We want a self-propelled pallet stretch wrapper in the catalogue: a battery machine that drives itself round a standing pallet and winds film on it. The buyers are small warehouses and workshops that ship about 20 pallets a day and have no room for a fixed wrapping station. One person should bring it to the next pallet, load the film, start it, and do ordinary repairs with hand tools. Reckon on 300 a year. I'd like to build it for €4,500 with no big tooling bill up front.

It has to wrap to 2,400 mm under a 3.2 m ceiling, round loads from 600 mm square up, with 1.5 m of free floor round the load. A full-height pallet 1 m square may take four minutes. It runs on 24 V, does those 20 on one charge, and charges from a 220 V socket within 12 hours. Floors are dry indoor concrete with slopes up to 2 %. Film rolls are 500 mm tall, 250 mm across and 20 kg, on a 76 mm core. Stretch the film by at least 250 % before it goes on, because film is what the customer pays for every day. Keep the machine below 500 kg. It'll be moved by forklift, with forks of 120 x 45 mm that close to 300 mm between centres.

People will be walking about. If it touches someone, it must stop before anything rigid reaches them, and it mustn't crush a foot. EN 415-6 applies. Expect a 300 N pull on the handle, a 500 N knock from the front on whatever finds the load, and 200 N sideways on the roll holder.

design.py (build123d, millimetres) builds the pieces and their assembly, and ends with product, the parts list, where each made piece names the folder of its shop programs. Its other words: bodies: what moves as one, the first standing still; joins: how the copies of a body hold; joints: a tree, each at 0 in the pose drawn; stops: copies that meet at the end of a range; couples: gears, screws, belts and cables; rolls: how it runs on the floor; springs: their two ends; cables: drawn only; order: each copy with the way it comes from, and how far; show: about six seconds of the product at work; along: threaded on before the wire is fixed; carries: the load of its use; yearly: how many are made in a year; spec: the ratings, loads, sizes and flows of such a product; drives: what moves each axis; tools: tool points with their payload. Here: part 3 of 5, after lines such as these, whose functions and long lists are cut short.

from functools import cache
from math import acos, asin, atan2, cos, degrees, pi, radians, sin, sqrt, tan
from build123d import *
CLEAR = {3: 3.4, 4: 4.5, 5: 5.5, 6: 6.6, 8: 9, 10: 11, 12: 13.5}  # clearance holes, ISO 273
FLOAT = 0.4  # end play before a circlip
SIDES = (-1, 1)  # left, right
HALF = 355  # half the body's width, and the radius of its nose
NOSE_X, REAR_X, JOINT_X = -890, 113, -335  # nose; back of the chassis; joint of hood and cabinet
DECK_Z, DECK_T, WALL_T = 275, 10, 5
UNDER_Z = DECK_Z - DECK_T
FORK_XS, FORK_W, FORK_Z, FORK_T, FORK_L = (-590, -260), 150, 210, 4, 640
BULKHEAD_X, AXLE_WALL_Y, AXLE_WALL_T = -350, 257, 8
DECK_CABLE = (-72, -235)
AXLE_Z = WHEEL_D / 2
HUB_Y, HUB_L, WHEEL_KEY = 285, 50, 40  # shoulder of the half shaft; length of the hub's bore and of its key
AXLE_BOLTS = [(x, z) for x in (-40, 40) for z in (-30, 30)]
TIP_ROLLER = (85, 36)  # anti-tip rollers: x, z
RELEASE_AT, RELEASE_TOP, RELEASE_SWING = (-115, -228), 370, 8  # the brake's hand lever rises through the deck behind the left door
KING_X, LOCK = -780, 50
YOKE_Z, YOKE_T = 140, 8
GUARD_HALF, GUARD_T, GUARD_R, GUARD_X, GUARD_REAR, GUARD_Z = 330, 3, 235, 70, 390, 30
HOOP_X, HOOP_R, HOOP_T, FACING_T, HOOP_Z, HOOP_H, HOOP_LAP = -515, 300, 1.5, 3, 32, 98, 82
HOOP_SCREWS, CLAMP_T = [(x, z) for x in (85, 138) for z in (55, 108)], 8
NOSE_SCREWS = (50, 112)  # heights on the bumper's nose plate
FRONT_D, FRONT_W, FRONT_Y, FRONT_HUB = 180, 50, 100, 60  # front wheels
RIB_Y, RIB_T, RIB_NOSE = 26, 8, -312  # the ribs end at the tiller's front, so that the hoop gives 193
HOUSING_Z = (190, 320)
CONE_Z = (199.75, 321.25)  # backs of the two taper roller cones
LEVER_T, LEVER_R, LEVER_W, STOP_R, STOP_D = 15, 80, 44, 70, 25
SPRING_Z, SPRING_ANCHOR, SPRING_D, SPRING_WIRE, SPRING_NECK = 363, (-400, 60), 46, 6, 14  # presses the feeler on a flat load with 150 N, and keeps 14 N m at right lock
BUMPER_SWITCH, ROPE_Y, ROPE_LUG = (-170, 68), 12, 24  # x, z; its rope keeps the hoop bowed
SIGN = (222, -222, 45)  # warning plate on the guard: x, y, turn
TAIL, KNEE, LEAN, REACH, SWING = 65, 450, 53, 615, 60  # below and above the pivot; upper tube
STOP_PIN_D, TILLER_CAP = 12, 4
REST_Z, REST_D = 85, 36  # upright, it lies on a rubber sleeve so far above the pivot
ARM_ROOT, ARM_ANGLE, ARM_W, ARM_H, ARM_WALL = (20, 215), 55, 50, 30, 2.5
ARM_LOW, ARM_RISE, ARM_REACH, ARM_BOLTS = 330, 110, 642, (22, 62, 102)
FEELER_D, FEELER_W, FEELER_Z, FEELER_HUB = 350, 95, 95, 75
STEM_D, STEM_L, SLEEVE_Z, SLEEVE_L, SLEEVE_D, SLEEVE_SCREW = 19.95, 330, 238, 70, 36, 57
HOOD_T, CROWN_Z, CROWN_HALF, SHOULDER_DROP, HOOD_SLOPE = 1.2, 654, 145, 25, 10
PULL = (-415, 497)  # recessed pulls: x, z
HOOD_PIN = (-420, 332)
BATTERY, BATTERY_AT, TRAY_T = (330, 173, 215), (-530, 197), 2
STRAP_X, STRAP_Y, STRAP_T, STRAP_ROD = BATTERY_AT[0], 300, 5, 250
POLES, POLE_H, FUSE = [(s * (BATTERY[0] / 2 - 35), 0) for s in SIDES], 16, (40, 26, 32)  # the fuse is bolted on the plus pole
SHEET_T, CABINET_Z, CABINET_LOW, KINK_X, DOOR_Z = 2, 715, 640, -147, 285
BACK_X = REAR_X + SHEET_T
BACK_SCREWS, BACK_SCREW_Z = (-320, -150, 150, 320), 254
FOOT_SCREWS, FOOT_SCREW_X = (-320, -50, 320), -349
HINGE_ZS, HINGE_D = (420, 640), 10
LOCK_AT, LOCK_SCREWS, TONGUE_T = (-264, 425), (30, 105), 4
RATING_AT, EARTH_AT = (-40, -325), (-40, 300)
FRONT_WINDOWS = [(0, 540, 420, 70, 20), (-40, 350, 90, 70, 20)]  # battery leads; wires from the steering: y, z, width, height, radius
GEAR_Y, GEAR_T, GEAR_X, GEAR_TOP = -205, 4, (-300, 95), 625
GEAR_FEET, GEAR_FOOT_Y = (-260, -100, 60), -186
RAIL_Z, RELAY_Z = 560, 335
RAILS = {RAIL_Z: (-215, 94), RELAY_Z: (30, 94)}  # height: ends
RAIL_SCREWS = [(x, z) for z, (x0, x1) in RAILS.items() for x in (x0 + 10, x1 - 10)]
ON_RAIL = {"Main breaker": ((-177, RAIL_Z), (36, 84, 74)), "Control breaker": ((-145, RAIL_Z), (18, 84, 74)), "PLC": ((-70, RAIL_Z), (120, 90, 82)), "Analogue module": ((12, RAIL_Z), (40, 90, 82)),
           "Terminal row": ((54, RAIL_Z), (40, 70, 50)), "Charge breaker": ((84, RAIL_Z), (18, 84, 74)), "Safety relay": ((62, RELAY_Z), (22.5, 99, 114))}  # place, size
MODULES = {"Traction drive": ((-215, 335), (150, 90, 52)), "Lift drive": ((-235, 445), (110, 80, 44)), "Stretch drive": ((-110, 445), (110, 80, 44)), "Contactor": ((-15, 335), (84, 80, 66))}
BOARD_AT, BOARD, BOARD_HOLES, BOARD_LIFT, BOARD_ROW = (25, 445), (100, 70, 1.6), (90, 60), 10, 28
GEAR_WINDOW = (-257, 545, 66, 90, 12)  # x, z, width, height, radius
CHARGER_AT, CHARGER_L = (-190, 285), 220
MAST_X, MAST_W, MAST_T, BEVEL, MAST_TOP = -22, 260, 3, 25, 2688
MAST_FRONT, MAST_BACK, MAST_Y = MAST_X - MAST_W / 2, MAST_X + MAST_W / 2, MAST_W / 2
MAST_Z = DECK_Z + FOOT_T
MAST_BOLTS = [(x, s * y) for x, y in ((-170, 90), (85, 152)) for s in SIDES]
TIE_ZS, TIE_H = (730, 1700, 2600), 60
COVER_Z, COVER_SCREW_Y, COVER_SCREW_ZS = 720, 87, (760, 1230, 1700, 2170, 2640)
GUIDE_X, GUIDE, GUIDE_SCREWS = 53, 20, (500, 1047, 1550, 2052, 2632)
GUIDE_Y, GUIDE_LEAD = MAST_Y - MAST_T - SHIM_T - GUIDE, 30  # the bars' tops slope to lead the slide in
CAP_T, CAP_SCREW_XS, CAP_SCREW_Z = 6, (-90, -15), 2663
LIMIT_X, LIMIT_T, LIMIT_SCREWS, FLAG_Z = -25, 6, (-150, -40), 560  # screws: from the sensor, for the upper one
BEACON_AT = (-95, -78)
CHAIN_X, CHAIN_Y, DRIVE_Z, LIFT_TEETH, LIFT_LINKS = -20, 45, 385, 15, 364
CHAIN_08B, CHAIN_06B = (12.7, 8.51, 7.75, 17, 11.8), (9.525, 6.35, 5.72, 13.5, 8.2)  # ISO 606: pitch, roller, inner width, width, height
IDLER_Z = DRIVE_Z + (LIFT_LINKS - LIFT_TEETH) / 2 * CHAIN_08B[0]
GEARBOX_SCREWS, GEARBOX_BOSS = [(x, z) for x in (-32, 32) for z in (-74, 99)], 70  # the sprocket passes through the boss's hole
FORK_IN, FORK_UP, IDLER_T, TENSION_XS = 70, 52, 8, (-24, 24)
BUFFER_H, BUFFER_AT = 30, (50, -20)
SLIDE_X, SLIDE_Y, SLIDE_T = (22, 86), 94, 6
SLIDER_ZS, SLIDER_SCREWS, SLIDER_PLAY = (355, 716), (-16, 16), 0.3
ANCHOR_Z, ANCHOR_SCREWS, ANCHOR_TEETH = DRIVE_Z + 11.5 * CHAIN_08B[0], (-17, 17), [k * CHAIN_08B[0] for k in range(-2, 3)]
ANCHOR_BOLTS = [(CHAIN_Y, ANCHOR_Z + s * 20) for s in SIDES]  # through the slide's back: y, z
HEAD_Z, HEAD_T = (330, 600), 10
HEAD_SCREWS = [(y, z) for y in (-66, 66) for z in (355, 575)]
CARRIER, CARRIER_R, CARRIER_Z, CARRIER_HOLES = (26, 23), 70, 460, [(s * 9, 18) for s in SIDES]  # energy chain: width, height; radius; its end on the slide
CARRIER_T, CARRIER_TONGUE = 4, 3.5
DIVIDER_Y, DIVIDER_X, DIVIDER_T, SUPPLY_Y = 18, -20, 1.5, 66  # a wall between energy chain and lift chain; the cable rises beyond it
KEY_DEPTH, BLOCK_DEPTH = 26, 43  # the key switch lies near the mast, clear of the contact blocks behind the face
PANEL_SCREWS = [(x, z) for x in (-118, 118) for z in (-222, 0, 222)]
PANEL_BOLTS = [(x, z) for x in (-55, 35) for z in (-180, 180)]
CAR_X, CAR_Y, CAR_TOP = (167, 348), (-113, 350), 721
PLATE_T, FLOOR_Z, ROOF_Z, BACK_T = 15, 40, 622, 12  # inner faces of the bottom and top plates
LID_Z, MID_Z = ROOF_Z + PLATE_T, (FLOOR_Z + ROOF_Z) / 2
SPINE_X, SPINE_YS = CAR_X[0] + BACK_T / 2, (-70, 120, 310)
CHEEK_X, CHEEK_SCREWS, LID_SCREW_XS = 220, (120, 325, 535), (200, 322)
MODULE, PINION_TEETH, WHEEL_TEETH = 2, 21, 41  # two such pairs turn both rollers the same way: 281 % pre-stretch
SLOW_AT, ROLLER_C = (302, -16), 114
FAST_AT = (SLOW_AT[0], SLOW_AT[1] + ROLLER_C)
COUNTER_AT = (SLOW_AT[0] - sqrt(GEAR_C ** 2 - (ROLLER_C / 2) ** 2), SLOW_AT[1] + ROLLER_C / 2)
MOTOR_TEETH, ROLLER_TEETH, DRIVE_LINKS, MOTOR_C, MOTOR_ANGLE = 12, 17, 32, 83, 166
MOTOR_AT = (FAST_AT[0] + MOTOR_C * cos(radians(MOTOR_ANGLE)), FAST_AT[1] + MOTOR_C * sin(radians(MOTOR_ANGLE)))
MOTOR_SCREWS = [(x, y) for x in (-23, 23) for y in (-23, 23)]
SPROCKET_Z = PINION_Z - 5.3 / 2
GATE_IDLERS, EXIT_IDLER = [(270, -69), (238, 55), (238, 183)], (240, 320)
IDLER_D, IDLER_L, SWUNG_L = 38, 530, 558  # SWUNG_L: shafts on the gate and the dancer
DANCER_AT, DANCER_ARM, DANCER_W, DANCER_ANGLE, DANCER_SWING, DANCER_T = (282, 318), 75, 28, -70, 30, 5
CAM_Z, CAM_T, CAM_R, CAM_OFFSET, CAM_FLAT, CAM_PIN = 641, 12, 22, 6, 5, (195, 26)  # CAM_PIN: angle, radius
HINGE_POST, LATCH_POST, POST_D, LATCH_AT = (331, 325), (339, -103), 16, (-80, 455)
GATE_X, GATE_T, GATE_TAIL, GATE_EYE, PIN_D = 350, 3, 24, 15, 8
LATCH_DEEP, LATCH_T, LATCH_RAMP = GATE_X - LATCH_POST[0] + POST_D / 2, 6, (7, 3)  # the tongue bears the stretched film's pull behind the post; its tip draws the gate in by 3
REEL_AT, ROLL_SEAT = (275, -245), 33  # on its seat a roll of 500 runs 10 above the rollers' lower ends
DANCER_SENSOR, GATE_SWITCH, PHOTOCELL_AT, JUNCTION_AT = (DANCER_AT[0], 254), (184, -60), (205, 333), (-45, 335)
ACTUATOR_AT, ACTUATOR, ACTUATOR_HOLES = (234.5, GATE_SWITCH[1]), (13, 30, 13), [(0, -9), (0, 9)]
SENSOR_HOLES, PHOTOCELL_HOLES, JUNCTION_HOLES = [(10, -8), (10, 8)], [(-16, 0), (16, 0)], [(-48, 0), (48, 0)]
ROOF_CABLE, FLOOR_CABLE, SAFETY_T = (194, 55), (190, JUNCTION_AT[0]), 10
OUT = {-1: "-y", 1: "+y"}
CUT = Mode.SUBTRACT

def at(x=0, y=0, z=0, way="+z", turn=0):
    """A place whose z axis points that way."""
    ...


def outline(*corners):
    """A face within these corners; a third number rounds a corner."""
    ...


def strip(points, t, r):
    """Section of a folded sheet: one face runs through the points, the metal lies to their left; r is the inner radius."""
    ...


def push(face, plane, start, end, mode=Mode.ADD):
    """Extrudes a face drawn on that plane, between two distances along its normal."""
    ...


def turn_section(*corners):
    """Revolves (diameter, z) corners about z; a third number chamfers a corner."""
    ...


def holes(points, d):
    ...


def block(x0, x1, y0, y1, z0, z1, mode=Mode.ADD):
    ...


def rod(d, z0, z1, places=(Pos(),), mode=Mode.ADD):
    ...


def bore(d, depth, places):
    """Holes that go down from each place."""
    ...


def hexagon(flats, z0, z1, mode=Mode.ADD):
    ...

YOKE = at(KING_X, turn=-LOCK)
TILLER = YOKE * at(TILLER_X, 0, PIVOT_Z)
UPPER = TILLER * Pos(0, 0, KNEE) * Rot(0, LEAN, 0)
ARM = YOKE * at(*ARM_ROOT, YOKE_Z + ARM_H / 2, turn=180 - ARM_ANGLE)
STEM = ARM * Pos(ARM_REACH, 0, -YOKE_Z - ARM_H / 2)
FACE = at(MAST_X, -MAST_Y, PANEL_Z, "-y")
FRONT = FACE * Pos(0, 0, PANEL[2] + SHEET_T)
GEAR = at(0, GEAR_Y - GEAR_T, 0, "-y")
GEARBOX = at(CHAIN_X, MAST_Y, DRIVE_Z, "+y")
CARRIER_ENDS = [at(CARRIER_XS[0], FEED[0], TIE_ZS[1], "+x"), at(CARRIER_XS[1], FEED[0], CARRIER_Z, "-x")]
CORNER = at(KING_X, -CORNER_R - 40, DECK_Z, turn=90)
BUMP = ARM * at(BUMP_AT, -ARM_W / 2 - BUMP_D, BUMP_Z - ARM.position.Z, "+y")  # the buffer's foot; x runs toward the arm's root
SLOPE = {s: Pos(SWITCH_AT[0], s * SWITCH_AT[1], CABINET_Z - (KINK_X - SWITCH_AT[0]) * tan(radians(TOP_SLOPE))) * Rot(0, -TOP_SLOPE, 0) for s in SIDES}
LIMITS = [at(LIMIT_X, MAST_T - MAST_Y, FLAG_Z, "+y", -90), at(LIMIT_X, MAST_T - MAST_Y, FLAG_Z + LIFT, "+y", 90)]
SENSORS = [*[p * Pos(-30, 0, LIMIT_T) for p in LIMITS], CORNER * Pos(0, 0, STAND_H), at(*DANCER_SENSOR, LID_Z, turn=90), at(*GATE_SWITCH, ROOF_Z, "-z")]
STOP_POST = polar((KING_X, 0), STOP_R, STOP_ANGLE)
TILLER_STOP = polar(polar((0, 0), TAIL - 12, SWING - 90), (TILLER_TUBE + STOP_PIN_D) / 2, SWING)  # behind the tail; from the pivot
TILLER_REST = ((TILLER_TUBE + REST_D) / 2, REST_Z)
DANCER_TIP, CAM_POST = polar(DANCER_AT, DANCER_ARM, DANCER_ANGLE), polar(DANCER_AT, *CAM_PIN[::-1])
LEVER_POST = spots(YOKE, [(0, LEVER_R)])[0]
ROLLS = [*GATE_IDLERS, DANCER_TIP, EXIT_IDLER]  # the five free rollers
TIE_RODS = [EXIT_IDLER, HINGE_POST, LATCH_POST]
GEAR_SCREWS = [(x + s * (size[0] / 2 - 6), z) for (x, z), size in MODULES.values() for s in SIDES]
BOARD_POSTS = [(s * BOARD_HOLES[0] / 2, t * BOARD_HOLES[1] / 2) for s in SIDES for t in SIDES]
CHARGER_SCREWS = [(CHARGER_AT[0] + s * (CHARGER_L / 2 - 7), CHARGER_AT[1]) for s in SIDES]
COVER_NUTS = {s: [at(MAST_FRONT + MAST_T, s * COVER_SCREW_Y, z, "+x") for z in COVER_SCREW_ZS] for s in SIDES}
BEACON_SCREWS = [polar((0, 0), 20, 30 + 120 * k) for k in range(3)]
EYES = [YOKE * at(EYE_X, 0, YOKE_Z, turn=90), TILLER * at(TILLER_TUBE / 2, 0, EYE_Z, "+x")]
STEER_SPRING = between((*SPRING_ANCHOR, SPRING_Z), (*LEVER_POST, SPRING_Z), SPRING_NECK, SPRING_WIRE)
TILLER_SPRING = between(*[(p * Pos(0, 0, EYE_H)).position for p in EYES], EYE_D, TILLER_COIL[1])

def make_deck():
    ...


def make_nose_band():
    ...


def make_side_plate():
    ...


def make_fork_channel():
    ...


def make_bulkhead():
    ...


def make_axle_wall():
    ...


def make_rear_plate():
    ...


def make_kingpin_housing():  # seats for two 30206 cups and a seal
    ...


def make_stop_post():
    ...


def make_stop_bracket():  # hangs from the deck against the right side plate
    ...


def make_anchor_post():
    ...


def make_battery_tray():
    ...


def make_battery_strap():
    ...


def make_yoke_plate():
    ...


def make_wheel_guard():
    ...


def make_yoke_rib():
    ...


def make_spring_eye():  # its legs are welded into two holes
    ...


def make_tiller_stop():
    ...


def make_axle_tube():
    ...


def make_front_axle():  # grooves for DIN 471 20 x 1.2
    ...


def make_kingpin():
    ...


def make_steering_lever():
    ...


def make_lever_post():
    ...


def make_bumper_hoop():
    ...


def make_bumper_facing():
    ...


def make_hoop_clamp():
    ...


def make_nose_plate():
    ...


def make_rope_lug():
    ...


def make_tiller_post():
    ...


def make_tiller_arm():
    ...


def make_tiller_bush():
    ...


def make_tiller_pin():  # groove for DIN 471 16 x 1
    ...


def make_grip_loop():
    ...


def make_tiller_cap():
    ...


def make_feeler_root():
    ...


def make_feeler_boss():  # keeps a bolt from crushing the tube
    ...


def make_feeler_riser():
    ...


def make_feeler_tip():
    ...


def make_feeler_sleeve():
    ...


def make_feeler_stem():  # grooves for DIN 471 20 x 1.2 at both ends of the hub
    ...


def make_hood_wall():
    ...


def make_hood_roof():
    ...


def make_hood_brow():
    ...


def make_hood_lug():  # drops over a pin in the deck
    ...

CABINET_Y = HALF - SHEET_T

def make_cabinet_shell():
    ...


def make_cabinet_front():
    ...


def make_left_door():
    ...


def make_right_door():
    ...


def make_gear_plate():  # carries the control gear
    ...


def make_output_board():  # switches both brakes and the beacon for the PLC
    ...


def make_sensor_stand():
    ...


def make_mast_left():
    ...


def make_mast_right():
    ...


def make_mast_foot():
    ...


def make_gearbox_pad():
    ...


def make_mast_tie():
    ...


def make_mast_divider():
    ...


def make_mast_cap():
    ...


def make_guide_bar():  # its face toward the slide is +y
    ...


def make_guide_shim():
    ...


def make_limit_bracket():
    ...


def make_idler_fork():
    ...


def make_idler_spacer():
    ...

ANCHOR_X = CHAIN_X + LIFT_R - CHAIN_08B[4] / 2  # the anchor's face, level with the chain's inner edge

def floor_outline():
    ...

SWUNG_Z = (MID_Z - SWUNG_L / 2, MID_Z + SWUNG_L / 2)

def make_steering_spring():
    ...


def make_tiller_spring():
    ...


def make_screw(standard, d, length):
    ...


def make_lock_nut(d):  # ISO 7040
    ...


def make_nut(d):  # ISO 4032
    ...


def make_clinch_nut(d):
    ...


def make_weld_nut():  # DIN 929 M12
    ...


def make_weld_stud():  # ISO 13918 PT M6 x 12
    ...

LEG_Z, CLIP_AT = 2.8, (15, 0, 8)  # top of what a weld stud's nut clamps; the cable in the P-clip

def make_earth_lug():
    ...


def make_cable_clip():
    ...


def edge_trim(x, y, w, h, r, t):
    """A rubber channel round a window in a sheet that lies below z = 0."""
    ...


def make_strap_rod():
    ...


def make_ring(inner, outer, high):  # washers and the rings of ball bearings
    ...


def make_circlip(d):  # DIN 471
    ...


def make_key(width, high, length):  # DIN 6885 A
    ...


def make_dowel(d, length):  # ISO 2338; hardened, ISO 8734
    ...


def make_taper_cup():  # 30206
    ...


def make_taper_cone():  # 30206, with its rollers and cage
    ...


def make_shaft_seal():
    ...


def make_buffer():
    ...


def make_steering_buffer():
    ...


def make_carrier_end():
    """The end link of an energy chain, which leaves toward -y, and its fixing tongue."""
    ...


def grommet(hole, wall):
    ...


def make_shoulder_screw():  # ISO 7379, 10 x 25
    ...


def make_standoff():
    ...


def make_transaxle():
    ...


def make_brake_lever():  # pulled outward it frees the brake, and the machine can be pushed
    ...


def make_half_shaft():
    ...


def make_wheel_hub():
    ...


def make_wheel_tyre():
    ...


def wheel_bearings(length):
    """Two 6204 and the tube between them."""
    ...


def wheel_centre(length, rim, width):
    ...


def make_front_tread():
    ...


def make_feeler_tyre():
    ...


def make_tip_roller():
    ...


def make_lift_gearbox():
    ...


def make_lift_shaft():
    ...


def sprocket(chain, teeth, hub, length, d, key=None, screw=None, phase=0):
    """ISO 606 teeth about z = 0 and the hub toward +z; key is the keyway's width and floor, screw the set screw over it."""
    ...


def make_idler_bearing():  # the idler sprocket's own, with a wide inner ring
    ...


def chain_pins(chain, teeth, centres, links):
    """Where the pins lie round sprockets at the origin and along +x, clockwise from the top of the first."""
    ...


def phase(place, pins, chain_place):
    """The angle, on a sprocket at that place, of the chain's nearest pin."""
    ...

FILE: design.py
def chain_loop(chain, pins):
    """Inner and outer links in turn."""
    pitch, roller, inside, width, high = chain
    plate, ends = (width - inside) / 6, [(s * pitch / 2, 0) for s in SIDES]
    side = outline(*[(u * (pitch + 0.96 * high) / 2, v * 0.48 * high, 0.48 * high) for u, v in ((-1, -1), (1, -1), (1, 1), (-1, 1))])
    with BuildPart() as inner:
        for s in SIDES:
            push(side, Plane.XY, *sorted((s * inside / 2, s * (inside / 2 + plate))))
        rod(roller, -inside / 2, inside / 2, ends)
        rod(roller / 2 + 0.1, -width, width, ends, CUT)
    with BuildPart() as outer:
        for s in SIDES:
            push(side, Plane.XY, *sorted((s * (inside / 2 + plate + 0.1), s * (inside / 2 + 2 * plate))))
        rod(roller / 2, -width / 2, width / 2, ends)
    middles = [at((p[0] + q[0]) / 2, (p[1] + q[1]) / 2, turn=degrees(atan2(q[1] - p[1], q[0] - p[0]))) for p, q in zip(pins, pins[1:] + pins[:1])]
    return Part(Compound([(inner, outer)[k % 2].part.solid().moved(place) for k, place in enumerate(middles)]).wrapped)


# ---------------------------------------------------------------- bought electrics and fittings
def make_battery():
    x, y, z = BATTERY
    with BuildPart() as case:
        push(outline(*[(u * x / 2, v * y / 2, 8) for u, v in ((-1, -1), (1, -1), (1, 1), (-1, 1))]), Plane.XY, 0, z)
        rod(18, z, z + POLE_H, POLES)
        bore(8, 14, [(*p, z + POLE_H) for p in POLES])
    return case.part


def make_fuse_holder():
    length, width, high = FUSE
    with BuildPart() as holder:
        block(-12, length, -width / 2, width / 2, 0, 3)
        block(14, length, -width / 2, width / 2, 0, high)
        rod(8.4, 0, 3, mode=CUT)
    return holder.part


def eared_box(length, width, high, ear, fins=0):
    """A cased module on a base with two fixing holes."""
    with BuildPart() as case:
        block(-length / 2, length / 2, -width / 2, width / 2, 0, 3)
        block(2 * ear - length / 2, length / 2 - 2 * ear, -width / 2, width / 2, 0, high)
        block(2 * ear + 4 - length / 2, length / 2 - 2 * ear - 4, -width / 2, 14 - width / 2, high - 14, high, CUT)  # terminal ledge
        for k in range(fins):
            x = (k + 0.5 - fins / 2) * 9
            block(x - 2.5, x + 2.5, 22 - width / 2, width / 2, high - 12, high, CUT)
        rod(CLEAR[4 if ear < 7 else 6], 0, 3, [(s * (length / 2 - ear), 0) for s in SIDES], CUT)
    return case.part


def rail(z):
    """Top-hat rail 35 x 7.5, EN 60715, at that height on the gear plate."""
    with BuildPart() as part:
        push(strip([(-17.5, 6.5), (-13.5, 6.5), (-13.5, 0), (13.5, 0), (13.5, 6.5), (17.5, 6.5)], 1, 0.4), Plane.YZ, *RAILS[z])
        bore(CLEAR[4], 2, [(x, 0, 1) for x, height in RAIL_SCREWS if height == z])
    return part.part


def rail_module(width, tall, deep):
    """A device that clips on the rail."""
    with BuildPart() as case:
        block(-width / 2, width / 2, -tall / 2, tall / 2, 7.5, 0.7 * deep)
        block(-width / 2, width / 2, -22.5, 22.5, 7.5, deep)
        for s in SIDES:
            push(outline((s * 17.6, 7.5), (s * 17.6, 6.45), (s * 17, 6.45), (s * 17.7, 4), (s * 19, 4), (s * 19, 7.5)), Plane.YZ, -width / 2, width / 2)
    return case.part


def make_sensor():
    with BuildPart() as case:
        block(0, 40, -13, 13, 0, 24)
        chamfer(case.edges().filter_by(Axis.Z), 1.5)
        rod(CLEAR[4], 0, 24, SENSOR_HOLES, CUT)
        rod(7.4, 20, 24, SENSOR_HOLES, CUT)
    return case.part


def make_gate_actuator():
    x, y, z = ACTUATOR
    with BuildPart() as case:
        block(-x / 2, x / 2, -y / 2, y / 2, -z, 0)
        bore(4, 8, ACTUATOR_HOLES)
    return case.part


def make_photocell():
    with BuildPart() as case:
        block(-22, 22, -12, 12, 0, 3)
        block(-10, 10, -15, 13, 0, 36)
        rod(16, 13, 15, [at(0, 0, 22, "+y")])
        rod(CLEAR[4], 0, 3, PHOTOCELL_HOLES, CUT)
    return case.part


SOCKET, PLUG_TOP = at(0, 30, 17, "+y"), 58


def make_junction_box():  # its socket faces up, where a hand reaches it through the open gate
    with BuildPart() as case:
        block(-56, 56, -12, 12, 0, 3)
        block(-38, 38, -30, 30, 0, 34)
        rod(23, 0, 14, [SOCKET])
        rod(CLEAR[4], 0, 3, JUNCTION_HOLES, CUT)
    return case.part


def make_carriage_plug():  # keyed, with a coupling nut M23 and a cord grip
    with BuildPart() as plug:
        turn_section((23, 3), (28, 3, 1), (28, 20, 1), (24, 20), (24, 48), (18, PLUG_TOP), (0, PLUG_TOP), (0, 14), (23, 14))
    return plug.part


def make_bumper_switch():  # a push on the hoop's nose slackens its rope, one from the side pulls it
    with BuildPart() as case:
        block(-28, 28, -16, 16, 0, 28)
        rod(14, 28, 40, [at(0, 0, RIB_Y - ROPE_Y, "-x")])
        rod(8, 40, 70, [at(0, 0, RIB_Y - ROPE_Y, "-x")])  # tensioner
        rod(5, 0, 12, [(s * 20, 0) for s in SIDES], CUT)
    return case.part


def make_safety_pad():  # stops the carriage if it comes down on a foot
    with BuildPart() as pad:
        with BuildSketch():
            add(floor_outline())
            holes([*TIE_RODS, *[(SPINE_X, y) for y in SPINE_YS]], 16)
            holes([REEL_AT], 28)
        extrude(amount=-SAFETY_T)
    return pad.part


def make_tiller_switch():
    with BuildPart() as case:
        with BuildSketch():
            RectangleRounded(52, 84, 12)
        extrude(amount=30)
        fillet(case.faces().sort_by(Axis.Z)[-1].edges(), 5)
        rod(20, 30, 35, [(0, s * 22) for s in SIDES])  # forward and reverse
        rod(CLEAR[4], 0, 30, [(s * 14, 0) for s in SIDES], CUT)
        rod(8, 8, 30, [(s * 14, 0) for s in SIDES], CUT)
    return case.part


def make_screen_case():
    with BuildPart() as case:
        with BuildSketch():
            RectangleRounded(206, 150, 5)
        extrude(amount=6)
        block(-95.5, 95.5, -68.5, 68.5, -32, 0)
        block(-86, 86, -52, 52, 4, 6, CUT)
    return case.part


def pane(w, h, z0, z1):
    with BuildPart() as part:
        block(-w / 2, w / 2, -h / 2, h / 2, z0, z1)
    return part.part


def make_meter_case():
    with BuildPart() as case:
        block(-31, 31, -15, 15, 0, 4)
        block(-25.8, 25.8, -11.8, 11.8, -25, 0)
    return case.part


def panel_clip(w, h):
    """The frame that clamps an instrument from behind the panel."""
    with BuildPart() as frame:
        block(-w / 2 - 5, w / 2 + 5, -h / 2 - 5, h / 2 + 5, -SHEET_T - 10, -SHEET_T)
        block(-w / 2, w / 2, -h / 2, h / 2, -20, 0, CUT)
    return frame.part


def make_bezel():  # for a 22 hole, IEC 60947-5-1
    with BuildPart() as bezel:
        turn_section((0, -16), (22, -16, 0.8), (22, 0), (29.5, 0), (29.5, 10, 1.5), (0, 10))
    return bezel.part


def make_button_cap():
    with BuildPart() as cap:
        turn_section((0, 10), (23, 10), (23, 14, 1), (0, 14))
    return cap.part


def make_selector_knob():
    with BuildPart() as knob:
        rod(23, 10, 14)
        block(-3.5, 3.5, -13, 13, 14, 28)
    return knob.part


def make_mushroom():
    with BuildPart() as head:
        revolve(Plane.XZ * outline((0, 10), (11, 10), (11, 20), (20, 22), (20, 37, 8), (0, 39)), Axis.Z)
    return head.part


def make_panel_key():
    with BuildPart() as key:
        block(-4, 4, -1.2, 1.2, 10, 20)
        push(outline((-11, 18, 6), (11, 18, 6), (11, 40, 6), (-11, 40, 6)), Plane.XZ, -1.2, 1.2)
    return key.part


def make_key_fob():
    with BuildPart() as fob:
        push(outline((-12, 40, 5), (12, 40, 5), (24, 95, 8), (-24, 95, 8)), Plane.XZ, -3, 3)
    return fob.part


def contact_block(w=40, h=30, deep=BLOCK_DEPTH):
    """Contacts on the ring that screws up behind the panel."""
    with BuildPart() as part:
        rod(29, -16.5, -SHEET_T)
        block(-w / 2, w / 2, -h / 2, h / 2, -deep, -16.5)
        rod(22, -16.5, 0, mode=CUT)
    return part.part


def make_switch_plate():
    with BuildPart() as plate:
        with BuildSketch():
            RectangleRounded(68, 68, 6)
        extrude(amount=8)
        rod(22, -16, 0)
        rod(8, -6, 8, mode=CUT)
    return plate.part


def make_switch_knob():
    with BuildPart() as knob:
        turn_section((0, -6), (8, -6), (8, 8), (48, 8), (46, 18, 2), (0, 18))
        block(-26, 26, -6, 6, 10, 34)
    return knob.part


def make_mains_inlet():
    with BuildPart() as inlet:
        turn_section((0, -16), (22, -16, 0.8), (22, 0), (34, 0), (34, 12, 1), (24, 12), (24, 3), (0, 3))
    return inlet.part


def make_beacon_base():
    with BuildPart() as base:
        turn_section((0, 0), (52, 0), (52, 8, 1), (24, 10), (22, 46), (64, 54), (66, 92), (0, 92))
        rod(4, 0, 7, BEACON_SCREWS, CUT)
    return base.part


def beacon_drum(z0, z1, edge):
    with BuildPart() as drum:
        turn_section((0, z0), (68, z0), (68, z1, edge), (0, z1))
    return drum.part


def make_hood_pull():
    with BuildPart() as pull:
        with BuildSketch():
            RectangleRounded(112, 40, 4)
        extrude(amount=2)
        block(-50.8, 50.8, -14.8, 14.8, -18, 0)
        for s in SIDES:  # barbs behind the sheet
            push(outline((s * 14.7, -HOOD_T - 0.05), (s * 15.5, -HOOD_T - 0.05), (s * 14.7, -7)), Plane.YZ, -12, 12)
        block(-49.3, 49.3, -13.3, 13.3, -16.5, 2, CUT)
    return pull.part


def make_hinge_foot():
    with BuildPart() as half:
        turn_section((0, -20), (HINGE_D, -20, 3), (HINGE_D, 0), (5.5, 0), (5.5, 13, 1), (0, 13))
        block(-HINGE_D / 2, 0, -HINGE_D / 2, 0, -17, 0)  # the drop-shaped side lies flat on the cabinet for its weld
    return half.part


def make_hinge_head():
    with BuildPart() as half:
        turn_section((5.6, 0), (HINGE_D, 0), (HINGE_D, 20, 3), (0, 20), (0, 14), (5.6, 14))
    return half.part


def make_lock_case():
    with BuildPart() as case:
        push(outline((-18, -24, 16), (18, -24, 16), (18, 123, 8), (-18, 123, 8)), Plane.XY, 0, 7)
        push(outline((-11, 18), (11, 18), (10, 114, 5), (-10, 114, 5)), Plane.XY, 7, 12)  # swing handle, folded flat
        rod(22, -4.2, 0)
        rod(16.1, -5, 7, mode=CUT)
        rod(4, 0, 8, [(0, z) for z in LOCK_SCREWS], CUT)
    return case.part


def lock_spindle(head, deep, t=TONGUE_T):
    """What turns in a lock: its head, the barrel and a square for the tongue."""
    with BuildPart() as part:
        turn_section((0, -deep), (16, -deep), *head)
        block(-4, 4, -4, 4, 0.1 - deep - t, -deep)
        rod(5, -deep - t, -deep + 8, mode=CUT)
    return part.part


def lock_tongue(length, deep, t=TONGUE_T, ramp=None):
    """ramp: length and rise of a slope on its tip."""
    with BuildPart() as tongue:
        push(outline((-length, -9, 4), (11, -11, 9), (11, 11, 9), (-length, 9, 4)), Plane.XY, -deep - t, -deep)
        block(-4, 4, -4, 4, -deep - t, 0, CUT)
        if ramp:
            push(outline((-length, -deep), (ramp[0] - length, -deep), (-length, -deep - ramp[1])), Plane.XZ, -11, 11, CUT)
    return tongue.part


def make_latch_case():
    with BuildPart() as case:
        turn_section((16.1, -LATCH_DEEP), (19, -LATCH_DEEP), (19, 0), (26, 0), (26, 4, 1), (16.1, 4))
    return case.part


def make_latch_nut():
    with BuildPart() as nut:
        hexagon(23, -GATE_T - 4, -GATE_T)
        rod(19, -10, 0, mode=CUT)
    return nut.part


# ---------------------------------------------------------------- places
AXLES = [at(0, 0, AXLE_Z, OUT[s]) for s in SIDES]
FRONT_AXLES = [YOKE * at(0, s * FRONT_Y, FRONT_D / 2, OUT[s]) for s in SIDES]
FEELER = STEM * Pos(0, 0, FEELER_Z - FEELER_HUB / 2)
TIPS = [at(TIP_ROLLER[0], s * AXLE_WALL_Y, TIP_ROLLER[1], OUT[-s]) for s in SIDES]
RACES = [at(KING_X, 0, CONE_Z[0] + 17.25, "-z"), at(KING_X, 0, CONE_Z[1] - 17.25)]
PIVOT, REST = [TILLER * at(x, 0, z, "+y") for x, z in ((0, 0), TILLER_REST)]
RELEASE = at(*RELEASE_AT, AXLE_Z)
POLE_Z = DECK_Z + TRAY_T + BATTERY[2] + POLE_H
POLE_TOPS = [at(BATTERY_AT[0] + x, s * BATTERY_AT[1], POLE_Z) for s in SIDES for x, _ in POLES]  # the second one is the plus pole
BUMPER = YOKE * at(BUMPER_SWITCH[0], RIB_Y, BUMPER_SWITCH[1], "-y")
TILLER_END = UPPER * Pos(0, 0, REACH + TILLER_CAP)
ARM_TUBE = ARM * Rot(0, 90, 0) * Rot(0, 0, 180)  # z along the arm, x upward
LOCKS = [at(LOCK_AT[0], s * HALF, LOCK_AT[1], OUT[s]) for s in SIDES]
TONGUES = [LOCKS[0], LOCKS[1] * Rot(0, 0, 180)]
HINGES = [at(BACK_X + HINGE_D / 2, s * (CABINET_Y + 0.2), z) for s in SIDES for z in HINGE_ZS]
LATCH = at(GATE_X, *LATCH_AT, "+x")
SLIDERS = [at(GUIDE_X, s * SLIDE_Y, z, OUT[s]) for s in SIDES for z in SLIDER_ZS]
ANCHOR_AT = at(ANCHOR_X, CHAIN_Y, ANCHOR_Z, "-x")
DRIVE_AT, IDLER_AT = at(CHAIN_X, CHAIN_Y, DRIVE_Z, "+y"), at(CHAIN_X, CHAIN_Y, IDLER_Z, "+y")
NOSE_BACK = HOOP_X + FACING_T + HOOP_T + WALL_T
EARTHS = [at(*EARTH_AT, DECK_Z - 1), at(REAR_X, 270, 560, "-x"), at(30, CABINET_Y, 560, "-y", 180)]  # on deck, cabinet and right door
CLIPS = [at(MAST_FRONT + MAST_T, SUPPLY_Y - CLIP_AT[0], z, "+x") for z in TIE_ZS[:2]]
BEACON = at(*BEACON_AT, MAST_TOP)
BOARD_ON = GEAR * Pos(*BOARD_AT, BOARD_LIFT)
JUNCTION = at(CAR_X[0] + BACK_T, *JUNCTION_AT, "+x")
ROLLERS = [at(*p, turn=90) for p in (SLOW_AT, FAST_AT)]
ROLLER_BEARINGS = [p * Pos(0, 0, z) for p in ROLLERS for z in (FLOOR_Z - 12, ROOF_Z)]
ROLL_BEARINGS = [at(*p, z) for p in ROLLS for z in (MID_Z - IDLER_L / 2, MID_Z + IDLER_L / 2 - 10)]
MOTOR, MOTOR_SPROCKET, ROLLER_SPROCKET = at(*MOTOR_AT, ROOF_Z), at(*MOTOR_AT, SPROCKET_Z, "-z"), ROLLERS[1] * at(z=SPROCKET_Z, way="-z")
LIFT_CHAIN = chain_pins(CHAIN_08B, (LIFT_TEETH, LIFT_TEETH), IDLER_Z - DRIVE_Z, LIFT_LINKS), DRIVE_AT * Rot(0, 0, 90)
STRETCH_CHAIN = chain_pins(CHAIN_06B, (ROLLER_TEETH, MOTOR_TEETH), MOTOR_C, DRIVE_LINKS), at(*FAST_AT, SPROCKET_Z, turn=MOTOR_ANGLE)
FLIP, KEYED = Rot(180, 0, 0), Rot(0, 90, 0)  # upside down; a key lying along a shaft, on its +x side


def meshed(centre, turn, teeth, other, other_teeth):
    """The place of a gear that meshes with one which stands at that turn."""
    toward = degrees(atan2(other[1] - centre[1], other[0] - centre[0]))
    return at(*other, turn=toward + 180 + ((toward - turn) * teeth + 180) / other_teeth)


COUNTER_WHEEL, COUNTER_PINION = meshed(FAST_AT, 90, PINION_TEETH, COUNTER_AT, WHEEL_TEETH), meshed(SLOW_AT, 90, WHEEL_TEETH, COUNTER_AT, PINION_TEETH)

# name: standard, thread, length, places
SCREWS = {
    "Axle bolt": ("ISO4017", 10, 20, [at(x, s * (AXLE_WALL_Y + AXLE_WALL_T), AXLE_Z + z, OUT[s]) for s in SIDES for x, z in AXLE_BOLTS]),
    "Hoop screw": ("ISO7380", 6, 12, [YOKE * at(x, s * GUARD_HALF, z, OUT[s]) for s in SIDES for x, z in HOOP_SCREWS]),
    "Nose screw": ("ISO7380", 5, 8, [YOKE * at(HOOP_X + FACING_T, 0, z, "-x") for z in NOSE_SCREWS]),
    "Bumper switch screw": ("ISO4762", 5, 16, [BUMPER * Pos(s * 20, 0, -RIB_T) * FLIP for s in SIDES]),
    "Feeler bolt": ("ISO4017", 8, 40, [ARM * Pos(s, 0, ARM_H / 2) for s in ARM_BOLTS]),
    "Stem bolt": ("ISO4017", 8, 20, [STEM * at(STEM_D / 2 + 20, 0, SLEEVE_Z + SLEEVE_SCREW, "+x")]),
    "Tiller screw": ("ISO4762", 4, 12, [TILLER_END * Pos(s * 14, 0, 8) for s in SIDES]),
    "Corner screw": ("ISO4762", 4, 70, [SENSORS[2] * Pos(*p, 20) for p in SENSOR_HOLES]),
    "Pole bolt": ("ISO4017", 8, 12, [p * Pos(0, 0, 3 * (k == 1)) for k, p in enumerate(POLE_TOPS)]),
    "Back screw": ("ISO7380", 5, 8, [at(BACK_X, y, BACK_SCREW_Z, "+x") for y in BACK_SCREWS]),
    "Foot screw": ("ISO4762", 6, 10, [at(FOOT_SCREW_X, y, DECK_Z + SHEET_T) for y in FOOT_SCREWS]),
    "Lock screw": ("ISO7380", 4, 8, [p * Pos(0, z, -SHEET_T) * FLIP for p in LOCKS for z in LOCK_SCREWS]),
    "Tongue screw": ("ISO7380", 5, 8, [*[p * Pos(0, 0, -8.2) * FLIP for p in LOCKS], LATCH * Pos(0, 0, -LATCH_DEEP - LATCH_T) * FLIP]),
    "Gear plate screw": ("ISO4762", 6, 12, [at(x, GEAR_FOOT_Y, DECK_Z + GEAR_T) for x in GEAR_FEET]),
    "Module screw": ("ISO4762", 4, 8, [GEAR * Pos(*p, 3) for p in GEAR_SCREWS]),
    "Rail screw": ("ISO7380", 4, 6, [GEAR * Pos(*p, 1) for p in RAIL_SCREWS]),
    "Board screw": ("ISO7380", 3, 6, [BOARD_ON * Pos(*p, BOARD[2]) for p in BOARD_POSTS]),
    "Charger screw": ("ISO4762", 6, 12, [at(*p, DECK_Z + 3) for p in CHARGER_SCREWS]),
    "Earth screw": ("ISO4762", 6, 10, [EARTHS[0] * Pos(0, 0, LEG_Z)]),
    "Mast bolt": ("ISO4017", 12, 35, [at(*p, MAST_Z + 2.5) for p in MAST_BOLTS]),
    "Guide screw": ("ISO7380", 8, 20, [at(GUIDE_X, s * MAST_Y, z, OUT[s]) for s in SIDES for z in GUIDE_SCREWS]),
    "Limit screw": ("ISO7380", 6, 10, [p * Pos(x, 0, -MAST_T) * FLIP for p in LIMITS for x in LIMIT_SCREWS]),
    "Limit sensor screw": ("ISO4762", 4, 25, [p * Pos(*q, 20) for p in SENSORS[:2] for q in SENSOR_HOLES]),
    "Gearbox screw": ("ISO4762", 8, 25, [GEARBOX * Pos(*p, 12) for p in GEARBOX_SCREWS]),
    "Lift set screw": ("ISO4026", 6, 6, [DRIVE_AT * at(21.5, 0, 14, "+x")]),
    "Buffer stud": ("ISO4026", 8, 20, [at(*BUFFER_AT, MAST_Z + 8.5)]),
    "Buffer screw": ("ISO7380", 8, 14, [at(*BUFFER_AT, MAST_TOP)]),
    "Cap screw": ("ISO7380", 6, 10, [at(x, s * MAST_Y, CAP_SCREW_Z, OUT[s]) for s in SIDES for x in CAP_SCREW_XS]),
    "Tension bolt": ("ISO4017", 8, 45, [at(CHAIN_X + x, CHAIN_Y, MAST_TOP) for x in TENSION_XS]),
    "Idler bolt": ("ISO4017", 12, 110, [IDLER_AT * Pos(0, 0, -FORK_IN / 2 - IDLER_T) * FLIP]),
    "Beacon screw": ("ISO7380", 4, 12, [BEACON * Pos(*p, -CAP_T) * FLIP for p in BEACON_SCREWS]),
    "Mast cover screw": ("ISO7380", 5, 8, [at(MAST_FRONT - HOOD_T, s * COVER_SCREW_Y, z, "-x") for s in SIDES for z in COVER_SCREW_ZS]),
    "Slider screw": ("ISO7380", 6, 16, [p * Pos(0, y, -SLIDE_T - 1.6) * FLIP for p in SLIDERS for y in SLIDER_SCREWS]),
    "Anchor screw": ("ISO4762", 6, 16, [ANCHOR_AT * Pos(x, 0, WALL_T) for x in ANCHOR_SCREWS]),
    "Anchor bolt": ("ISO4017", 10, 25, [at(SLIDE_X[1], *p, "+x") for p in ANCHOR_BOLTS]),
    "Carrier screw": ("ISO7380", 4, 6, [p * Pos(*q, CARRIER_TONGUE) for p in CARRIER_ENDS for q in CARRIER_HOLES]),
    "Panel bolt": ("ISO7380", 6, 10, [FACE * Pos(*p, SHEET_T) for p in PANEL_BOLTS]),
    "Panel screw": ("ISO7380", 4, 8, [FRONT * Pos(*p) for p in PANEL_SCREWS]),
    "Carriage bolt": ("ISO4017", 8, 20, [at(CAR_X[0] - HEAD_T, *p, "-x") for p in HEAD_SCREWS]),
    "Bottom screw": ("ISO7380", 6, 25, [at(*p, FLOOR_Z - PLATE_T, "-z") for p in [*[(SPINE_X, y) for y in SPINE_YS], *TIE_RODS]]),

    "Top screw": ("ISO7380", 6, 25, [at(*p, LID_Z) for p in [*[(SPINE_X, y) for y in SPINE_YS], *TIE_RODS]]),
    "Cheek screw": ("ISO7380", 5, 10, [at(SPINE_X, CAR_Y[0] - SHEET_T, z, "-y") for z in CHEEK_SCREWS]),
    "Lid screw": ("ISO7380", 5, 10, [at(x, y + s * SHEET_T, ROOF_Z + PLATE_T / 2, OUT[s]) for s, y in zip(SIDES, CAR_Y) for x in LID_SCREW_XS]),
    "Motor screw": ("ISO7380", 6, 25, [MOTOR * Pos(*p, PLATE_T + 1.6) for p in MOTOR_SCREWS]),
    "Motor set screw": ("ISO4026", 4, 4, [MOTOR_SPROCKET * at(11.5, 0, 10, "+x")]),
    "Reel screw": ("ISO7380", 8, 20, [at(*REEL_AT, FLOOR_Z - PLATE_T - 2, "-z")]),
    "Gate screw": ("ISO7380", 6, 12, [at(*p, z, way) for p in GATE_IDLERS for z, way in ((SWUNG_Z[0] - GATE_T, "-z"), (SWUNG_Z[1] + GATE_T, "+z"))]),
    "Actuator screw": ("ISO7380", 4, 10, [at(*ACTUATOR_AT, SWUNG_Z[1] + GATE_T) * Pos(*p) for p in ACTUATOR_HOLES]),
    "Dancer screw": ("ISO7380", 6, 16, [at(*DANCER_TIP, SWUNG_Z[0] - DANCER_T, "-z"), at(*DANCER_TIP, SWUNG_Z[1] + DANCER_T)]),
    "Cam set screw": ("ISO4026", 6, 10, [at(DANCER_AT[0] + CAM_FLAT + 10, DANCER_AT[1], CAM_Z + CAM_T / 2, "+x")]),
    "Carriage sensor screw": ("ISO4762", 4, 30, [p * Pos(*q, 20) for p in SENSORS[3:] for q in SENSOR_HOLES]),
    "Photocell screw": ("ISO4762", 4, 12, [at(*PHOTOCELL_AT, LID_Z + 3) * Pos(*p) for p in PHOTOCELL_HOLES]),
    "Junction screw": ("ISO4762", 4, 12, [JUNCTION * Pos(*p, 3) for p in JUNCTION_HOLES]),
}


def copies(part, places):
    return [place * part for place in places]


def screws(name):
    return copies(make_screw(*SCREWS[name][:3]), SCREWS[name][3])


def on_rail(name):
    return GEAR * Pos(*ON_RAIL[name][0]) * rail_module(*ON_RAIL[name][1])


def on_plate(name, fins=0):
    return GEAR * Pos(*MODULES[name][0]) * eared_box(*MODULES[name][1], 6, fins)


if __name__ == "__main__":
    assembly = Compound(children=[
        at(z=UNDER_Z) * make_deck(),  # Deck-1
        at(*DECK_CABLE, DECK_Z) * grommet(32, DECK_T),  # Deck grommet-1
        at() * make_nose_band(),  # Nose band-1
        *copies(make_side_plate(), [at(y=y, way="-y") for y in (WALL_T - HALF, HALF)]),  # Side plate
        *copies(make_fork_channel(), [at(x, 0, UNDER_Z) for x in FORK_XS]),  # Fork channel
        at(BULKHEAD_X, way="+x") * make_bulkhead(),  # Bulkhead-1
        *copies(make_axle_wall(), [at(y=y, way="-y") for y in (-AXLE_WALL_Y, AXLE_WALL_Y + AXLE_WALL_T)]),  # Axle wall
        at(REAR_X - WALL_T, way="+x") * make_rear_plate(),  # Rear plate-1
        at(KING_X) * make_kingpin_housing(),  # Kingpin housing-1
        at(*STOP_POST, DECK_Z) * make_stop_post(),  # Stop post-1
        BUMP * make_stop_bracket(),  # Stop bracket-1
        BUMP * make_steering_buffer(),  # Steering buffer-1
        at(*SPRING_ANCHOR, DECK_Z) * make_anchor_post(),  # Anchor post-1
        *copies(make_battery_tray(), [at(BATTERY_AT[0], s * BATTERY_AT[1], DECK_Z) for s in SIDES]),  # Battery tray
        *copies(make_dowel(10, 30), [at(HOOD_PIN[0], s * HOOD_PIN[1], UNDER_Z) for s in SIDES]),  # Hood pin
        *copies(make_weld_nut(), [at(*p, UNDER_Z, "-z", 30) for p in MAST_BOLTS]),  # Mast nut
        at(z=AXLE_Z) * make_transaxle(),  # Transaxle-1
        RELEASE * make_brake_lever(),  # Brake lever-1
        *copies(make_half_shaft(), AXLES),  # Half shaft
        *screws("Axle bolt"),  # Axle bolt
        *copies(make_key(6, 6, WHEEL_KEY), [p * Pos(6.5, 0, HUB_Y + HUB_L / 2) * KEYED for p in AXLES]),  # Wheel key
        *copies(make_wheel_hub(), AXLES),  # Wheel hub
        *copies(make_wheel_tyre(), AXLES),  # Wheel tyre
        *copies(make_ring(13, 24, 2.5), [p * Pos(0, 0, HUB_Y + HUB_L) for p in AXLES]),  # Wheel washer
        *copies(make_lock_nut(12), [p * Pos(0, 0, HUB_Y + HUB_L + 2.5) for p in AXLES]),  # Wheel nut
        *copies(make_tip_roller(), TIPS),  # Tip roller
        *copies(make_shoulder_screw(), TIPS),  # Tip roller screw

        YOKE * at(z=YOKE_Z - YOKE_T) * make_yoke_plate(),  # Yoke plate-1
        YOKE * make_wheel_guard(),  # Wheel guard-1
        *copies(make_yoke_rib(), [YOKE * at(y=y, way="-y") for y in (-RIB_Y, RIB_Y + RIB_T)]),  # Yoke rib
        TILLER * at(TILLER_STOP[0], 0, TILLER_STOP[1], "-y") * make_tiller_stop(),  # Tiller stop-1
        *copies(make_spring_eye(), EYES),  # Spring eye
        YOKE * at(z=FRONT_D / 2, way="-y") * make_axle_tube(),  # Axle tube-1
        YOKE * at(z=FRONT_D / 2, way="-y") * make_front_axle(),  # Front axle-1
        YOKE * make_kingpin(),  # Kingpin-1
        YOKE * at(*SIGN[:2], YOKE_Z, turn=SIGN[2]) * pane(145, 95, 0, 1),  # Warning plate-1
        *copies(wheel_bearings(FRONT_HUB), FRONT_AXLES),  # Front wheel bearings
        *copies(wheel_centre(FRONT_HUB, FRONT_D - 36, FRONT_W), FRONT_AXLES),  # Front wheel centre
        *copies(make_front_tread(), FRONT_AXLES),  # Front wheel tread
        *copies(make_circlip(20), [*[p * Pos(0, 0, FRONT_HUB + FLOAT / 2 + 0.05) for p in FRONT_AXLES], *[FEELER * Pos(0, 0, z) for z in (-1.25, FEELER_HUB + FLOAT + 0.05)]]),  # Wheel circlip
        *copies(make_taper_cup(), RACES),  # Kingpin cup
        *copies(make_taper_cone(), RACES),  # Kingpin cone
        at(KING_X, 0, HOUSING_Z[0]) * make_shaft_seal(),  # Kingpin seal-1
        YOKE * at(z=CONE_Z[1]) * make_steering_lever(),  # Steering lever-1
        at(*LEVER_POST, CONE_Z[1] + LEVER_T) * make_lever_post(),  # Lever post-1
        YOKE * at(z=CONE_Z[1] + LEVER_T) * make_ring(21, 37, 3),  # Kingpin washer-1
        YOKE * at(z=CONE_Z[1] + LEVER_T + 3) * make_lock_nut(20),  # Kingpin nut-1
        STEER_SPRING[0] * make_steering_spring(),  # Steering spring-1
        CORNER * make_sensor_stand(),  # Sensor stand-1
        *copies(make_sensor(), SENSORS[:4]),  # Proximity switch
        *screws("Corner screw"),  # Corner screw
        YOKE * make_bumper_hoop(),  # Bumper hoop-1
        YOKE * make_bumper_facing(),  # Bumper facing-1
        *copies(make_hoop_clamp(), [YOKE * at(y=y, way="-y") for y in (GUARD_T + HOOP_T + CLAMP_T - GUARD_HALF, GUARD_HALF - GUARD_T - HOOP_T)]),  # Hoop clamp
        *screws("Hoop screw"),  # Hoop screw
        YOKE * at(HOOP_X + FACING_T + HOOP_T, way="+x") * make_nose_plate(),  # Nose plate-1
        YOKE * at(NOSE_BACK, ROPE_Y + 1.5, BUMPER_SWITCH[1], "-y") * make_rope_lug(),  # Rope lug-1
        *screws("Nose screw"),  # Nose screw
        BUMPER * make_bumper_switch(),  # Bumper switch-1
        *screws("Bumper switch screw"),  # Bumper switch screw

        TILLER * Pos(0, 0, -TAIL) * make_tiller_post(),  # Tiller post-1
        UPPER * make_tiller_arm(),  # Tiller arm-1
        PIVOT * make_tiller_bush(),  # Tiller bush-1
        *copies(make_tiller_pin(), [PIVOT, REST]),  # Tiller pin
        *copies(make_circlip(16), [p * Pos(0, 0, RIB_Y + RIB_T + 1.5 * FLOAT + 0.05) for p in (PIVOT, REST)]),  # Tiller circlip
        REST * Pos(0, 0, FLOAT / 2 - RIB_Y) * make_ring(16, REST_D, 2 * RIB_Y - FLOAT),  # Tiller buffer-1
        TILLER_SPRING[0] * Rot(0, 0, 90) * make_tiller_spring(),  # Tiller spring-1
        *copies(make_grip_loop(), [UPPER * at(way=way) for way in ("-x", "+x")]),  # Grip loop
        UPPER * Pos(0, 0, REACH) * make_tiller_cap(),  # Tiller cap-1
        TILLER_END * make_tiller_switch(),  # Tiller switch-1
        *screws("Tiller screw"),  # Tiller screw

        ARM_TUBE * make_feeler_root(),  # Feeler root-1
        ARM_TUBE * Pos(0, 0, ARM_LOW) * Rot(0, 45, 0) * make_feeler_riser(),  # Feeler riser-1
        ARM_TUBE * Pos(ARM_RISE, 0, ARM_LOW + ARM_RISE) * make_feeler_tip(),  # Feeler tip-1
        STEM * at(z=SLEEVE_Z, turn=180) * make_feeler_sleeve(),  # Feeler sleeve-1
        *copies(make_feeler_boss(), [ARM * Pos(s, 0, -ARM_H / 2) for s in ARM_BOLTS]),  # Feeler boss
        *screws("Feeler bolt"),  # Feeler bolt
        FEELER * make_feeler_stem(),  # Feeler stem-1
        *screws("Stem bolt"),  # Stem bolt
        STEM * at(SLEEVE_D / 2, 0, SLEEVE_Z + SLEEVE_SCREW, "+x") * make_nut(8),  # Stem nut-1
        FEELER * wheel_bearings(FEELER_HUB),  # Feeler bearings-1
        FEELER * wheel_centre(FEELER_HUB, 160, 64),  # Feeler rim-1
        FEELER * make_feeler_tyre(),  # Feeler tyre-1

        *copies(make_battery(), [at(BATTERY_AT[0], s * BATTERY_AT[1], DECK_Z + TRAY_T) for s in SIDES]),  # Battery
        POLE_TOPS[1] * make_fuse_holder(),  # Fuse holder-1
        *screws("Pole bolt"),  # Pole bolt
        at(STRAP_X, 0, DECK_Z + TRAY_T + BATTERY[2]) * make_battery_strap(),  # Battery strap-1
        *copies(make_strap_rod(), [at(STRAP_X, s * STRAP_Y, UNDER_Z + STRAP_ROD) for s in SIDES]),  # Strap rod
        *copies(make_lock_nut(8), [at(STRAP_X, s * STRAP_Y, DECK_Z + TRAY_T + BATTERY[2] + STRAP_T) for s in SIDES]),  # Strap nut
        at() * make_hood_wall(),  # Hood wall-1
        at() * make_hood_roof(),  # Hood roof-1
        at() * make_hood_brow(),  # Hood brow-1
        *copies(make_hood_lug(), [at(HOOD_PIN[0], s * HOOD_PIN[1], DECK_Z, turn=90 - 90 * s) for s in SIDES]),  # Hood lug
        *copies(make_hood_pull(), [at(PULL[0], s * HALF, PULL[1], OUT[s]) for s in SIDES]),  # Hood pull

        at() * make_cabinet_shell(),  # Cabinet shell-1
        at() * make_cabinet_front(),  # Cabinet front-1
        at(JOINT_X + SHEET_T, way="+x") * edge_trim(*FRONT_WINDOWS[0], SHEET_T),  # Battery lead trim-1
        at(JOINT_X + SHEET_T, way="+x") * edge_trim(*FRONT_WINDOWS[1], SHEET_T),  # Steering wire trim-1
        *copies(make_weld_stud(), [*EARTHS[1:], *CLIPS]),  # Weld stud
        *copies(make_earth_lug(), EARTHS),  # Earth lug
        *copies(make_cable_clip(), CLIPS),  # Cable clip
        *copies(make_nut(6), [p * Pos(0, 0, LEG_Z) for p in (*EARTHS[1:], *CLIPS)]),  # Stud nut
        *screws("Earth screw"),  # Earth screw
        *screws("Back screw"),  # Back screw
        *screws("Foot screw"),  # Foot screw
        at() * make_left_door(),  # Left door-1
        at() * make_right_door(),  # Right door-1
        *copies(make_hinge_foot(), [p * Rot(0, 0, -90 * (p.position.Y < 0)) for p in HINGES]),  # Hinge foot
        *copies(make_hinge_head(), HINGES),  # Hinge head
        *copies(make_lock_case(), LOCKS),  # Lock case
        *copies(lock_spindle([(16, 7), (24, 7), (24, 12, 1.5), (0, 12)], 4.2), TONGUES),  # Lock barrel
        *copies(lock_tongue(54, 4.2), TONGUES),  # Lock tongue
        *screws("Lock screw"),  # Lock screw
        *screws("Tongue screw"),  # Tongue screw
        at(*RATING_AT, CABINET_Z) * pane(155, 45, 0, 1),  # Rating plate-1
        SLOPE[-1] * make_switch_plate(),  # Main switch plate-1
        SLOPE[-1] * make_switch_knob(),  # Main switch knob-1
        SLOPE[-1] * contact_block(50, 50, 58),  # Main switch contacts-1
        SLOPE[1] * make_mains_inlet(),  # Mains inlet-1
        SLOPE[1] * contact_block(),  # Inlet terminals-1

        at() * make_gear_plate(),  # Gear plate-1
        GEAR * edge_trim(*GEAR_WINDOW, GEAR_T),  # Window trim-1
        *screws("Gear plate screw"),  # Gear plate screw
        GEAR * Pos(0, RAIL_Z) * rail(RAIL_Z),  # Rail-1
        GEAR * Pos(0, RELAY_Z) * rail(RELAY_Z),  # Relay rail-1
        *screws("Rail screw"),  # Rail screw
        on_rail("Main breaker"),  # Main breaker-1
        on_rail("Control breaker"),  # Control breaker-1
        on_rail("PLC"),  # PLC-1
        on_rail("Analogue module"),  # Analogue module-1
        on_rail("Terminal row"),  # Terminal row-1
        on_rail("Charge breaker"),  # Charge breaker-1
        on_rail("Safety relay"),  # Safety relay-1
        on_plate("Traction drive", 11),  # Traction drive-1
        on_plate("Lift drive", 7),  # Lift drive-1
        on_plate("Stretch drive", 7),  # Stretch drive-1
        on_plate("Contactor"),  # Contactor-1
        *screws("Module screw"),  # Module screw
        *copies(make_standoff(), [GEAR * Pos(*BOARD_AT) * Pos(*p) for p in BOARD_POSTS]),  # Standoff
        BOARD_ON * make_output_board(),  # Output board-1
        *screws("Board screw"),  # Board screw
        at(*CHARGER_AT, DECK_Z) * eared_box(CHARGER_L, 95, 70, 7, 18),  # Charger-1
        *screws("Charger screw"),  # Charger screw

        at(z=DECK_Z) * make_mast_foot(),  # Mast foot-1
        at() * make_mast_left(),  # Mast left-1
        at() * make_mast_right(),  # Mast right-1
        at(y=MAST_Y - MAST_T, way="-y") * make_gearbox_pad(),  # Gearbox pad-1
        *copies(make_clinch_nut(5), COVER_NUTS[-1] + COVER_NUTS[1]),  # Cover nut
        *copies(make_clinch_nut(6), [FACE * Pos(*p, -MAST_T) * FLIP for p in PANEL_BOLTS]),  # Panel nut
        *copies(make_mast_tie(), [at(MAST_FRONT, 0, z, "+x") for z in TIE_ZS]),  # Mast tie
        at() * make_mast_divider(),  # Mast divider-1
        *copies(make_carrier_end(), CARRIER_ENDS),  # Carrier end
        *screws("Carrier screw"),  # Carrier screw
        *copies(make_ring(13, 24, 2.5), [at(*p, MAST_Z) for p in MAST_BOLTS]),  # Mast washer
        *screws("Mast bolt"),  # Mast bolt
        *copies(make_guide_bar(), [at(GUIDE_X, s * (GUIDE_Y + GUIDE / 2), turn=90 + 90 * s) for s in SIDES]),  # Guide bar
        *copies(make_guide_shim(), [at(GUIDE_X, s * (MAST_Y - MAST_T), z, OUT[-s]) for s in SIDES for z in GUIDE_SCREWS]),  # Guide shim
        *screws("Guide screw"),  # Guide screw
        *copies(make_limit_bracket(), LIMITS),  # Limit bracket
        *screws("Limit screw"),  # Limit screw
        *screws("Limit sensor screw"),  # Limit sensor screw
        *copies(make_buffer(), [at(*BUFFER_AT, MAST_Z), at(*BUFFER_AT, MAST_TOP - CAP_T, "-z")]),  # Buffer
        *screws("Buffer stud"),  # Buffer stud
        *screws("Buffer screw"),  # Buffer screw
        GEARBOX * make_lift_gearbox(),  # Lift gearmotor-1
        GEARBOX * make_lift_shaft(),  # Lift shaft-1
        *screws("Gearbox screw"),  # Gearbox screw
        DRIVE_AT * Pos(8.5, 0, 10) * KEYED * make_key(8, 7, 22),  # Lift key-1
        DRIVE_AT * sprocket(CHAIN_08B, LIFT_TEETH, 45, 28, 25, (8, 15.8), 6, phase(DRIVE_AT, *LIFT_CHAIN)),  # Lift sprocket-1
        *screws("Lift set screw"),  # Lift set screw
        at(z=MAST_TOP) * make_mast_cap(),  # Mast cap-1
        *screws("Cap screw"),  # Cap screw
        at(CHAIN_X, CHAIN_Y, IDLER_Z) * make_idler_fork(),  # Idler fork-1
        *screws("Tension bolt"),  # Tension bolt
        *copies(make_nut(8), [at(CHAIN_X + x, CHAIN_Y, z, way) for z, way in ((MAST_TOP - CAP_T, "-z"), (IDLER_Z + FORK_UP, "+z")) for x in TENSION_XS]),  # Tension nut
        IDLER_AT * sprocket(CHAIN_08B, LIFT_TEETH, 0, 0, 40, phase=phase(IDLER_AT, *LIFT_CHAIN)),  # Idler sprocket-1
        IDLER_AT * make_idler_bearing(),  # Idler sprocket bearing-1
        *copies(make_idler_spacer(), [IDLER_AT * Pos(0, 0, z) for z in (-FORK_IN / 2, 9)]),  # Idler spacer
        *screws("Idler bolt"),  # Idler bolt
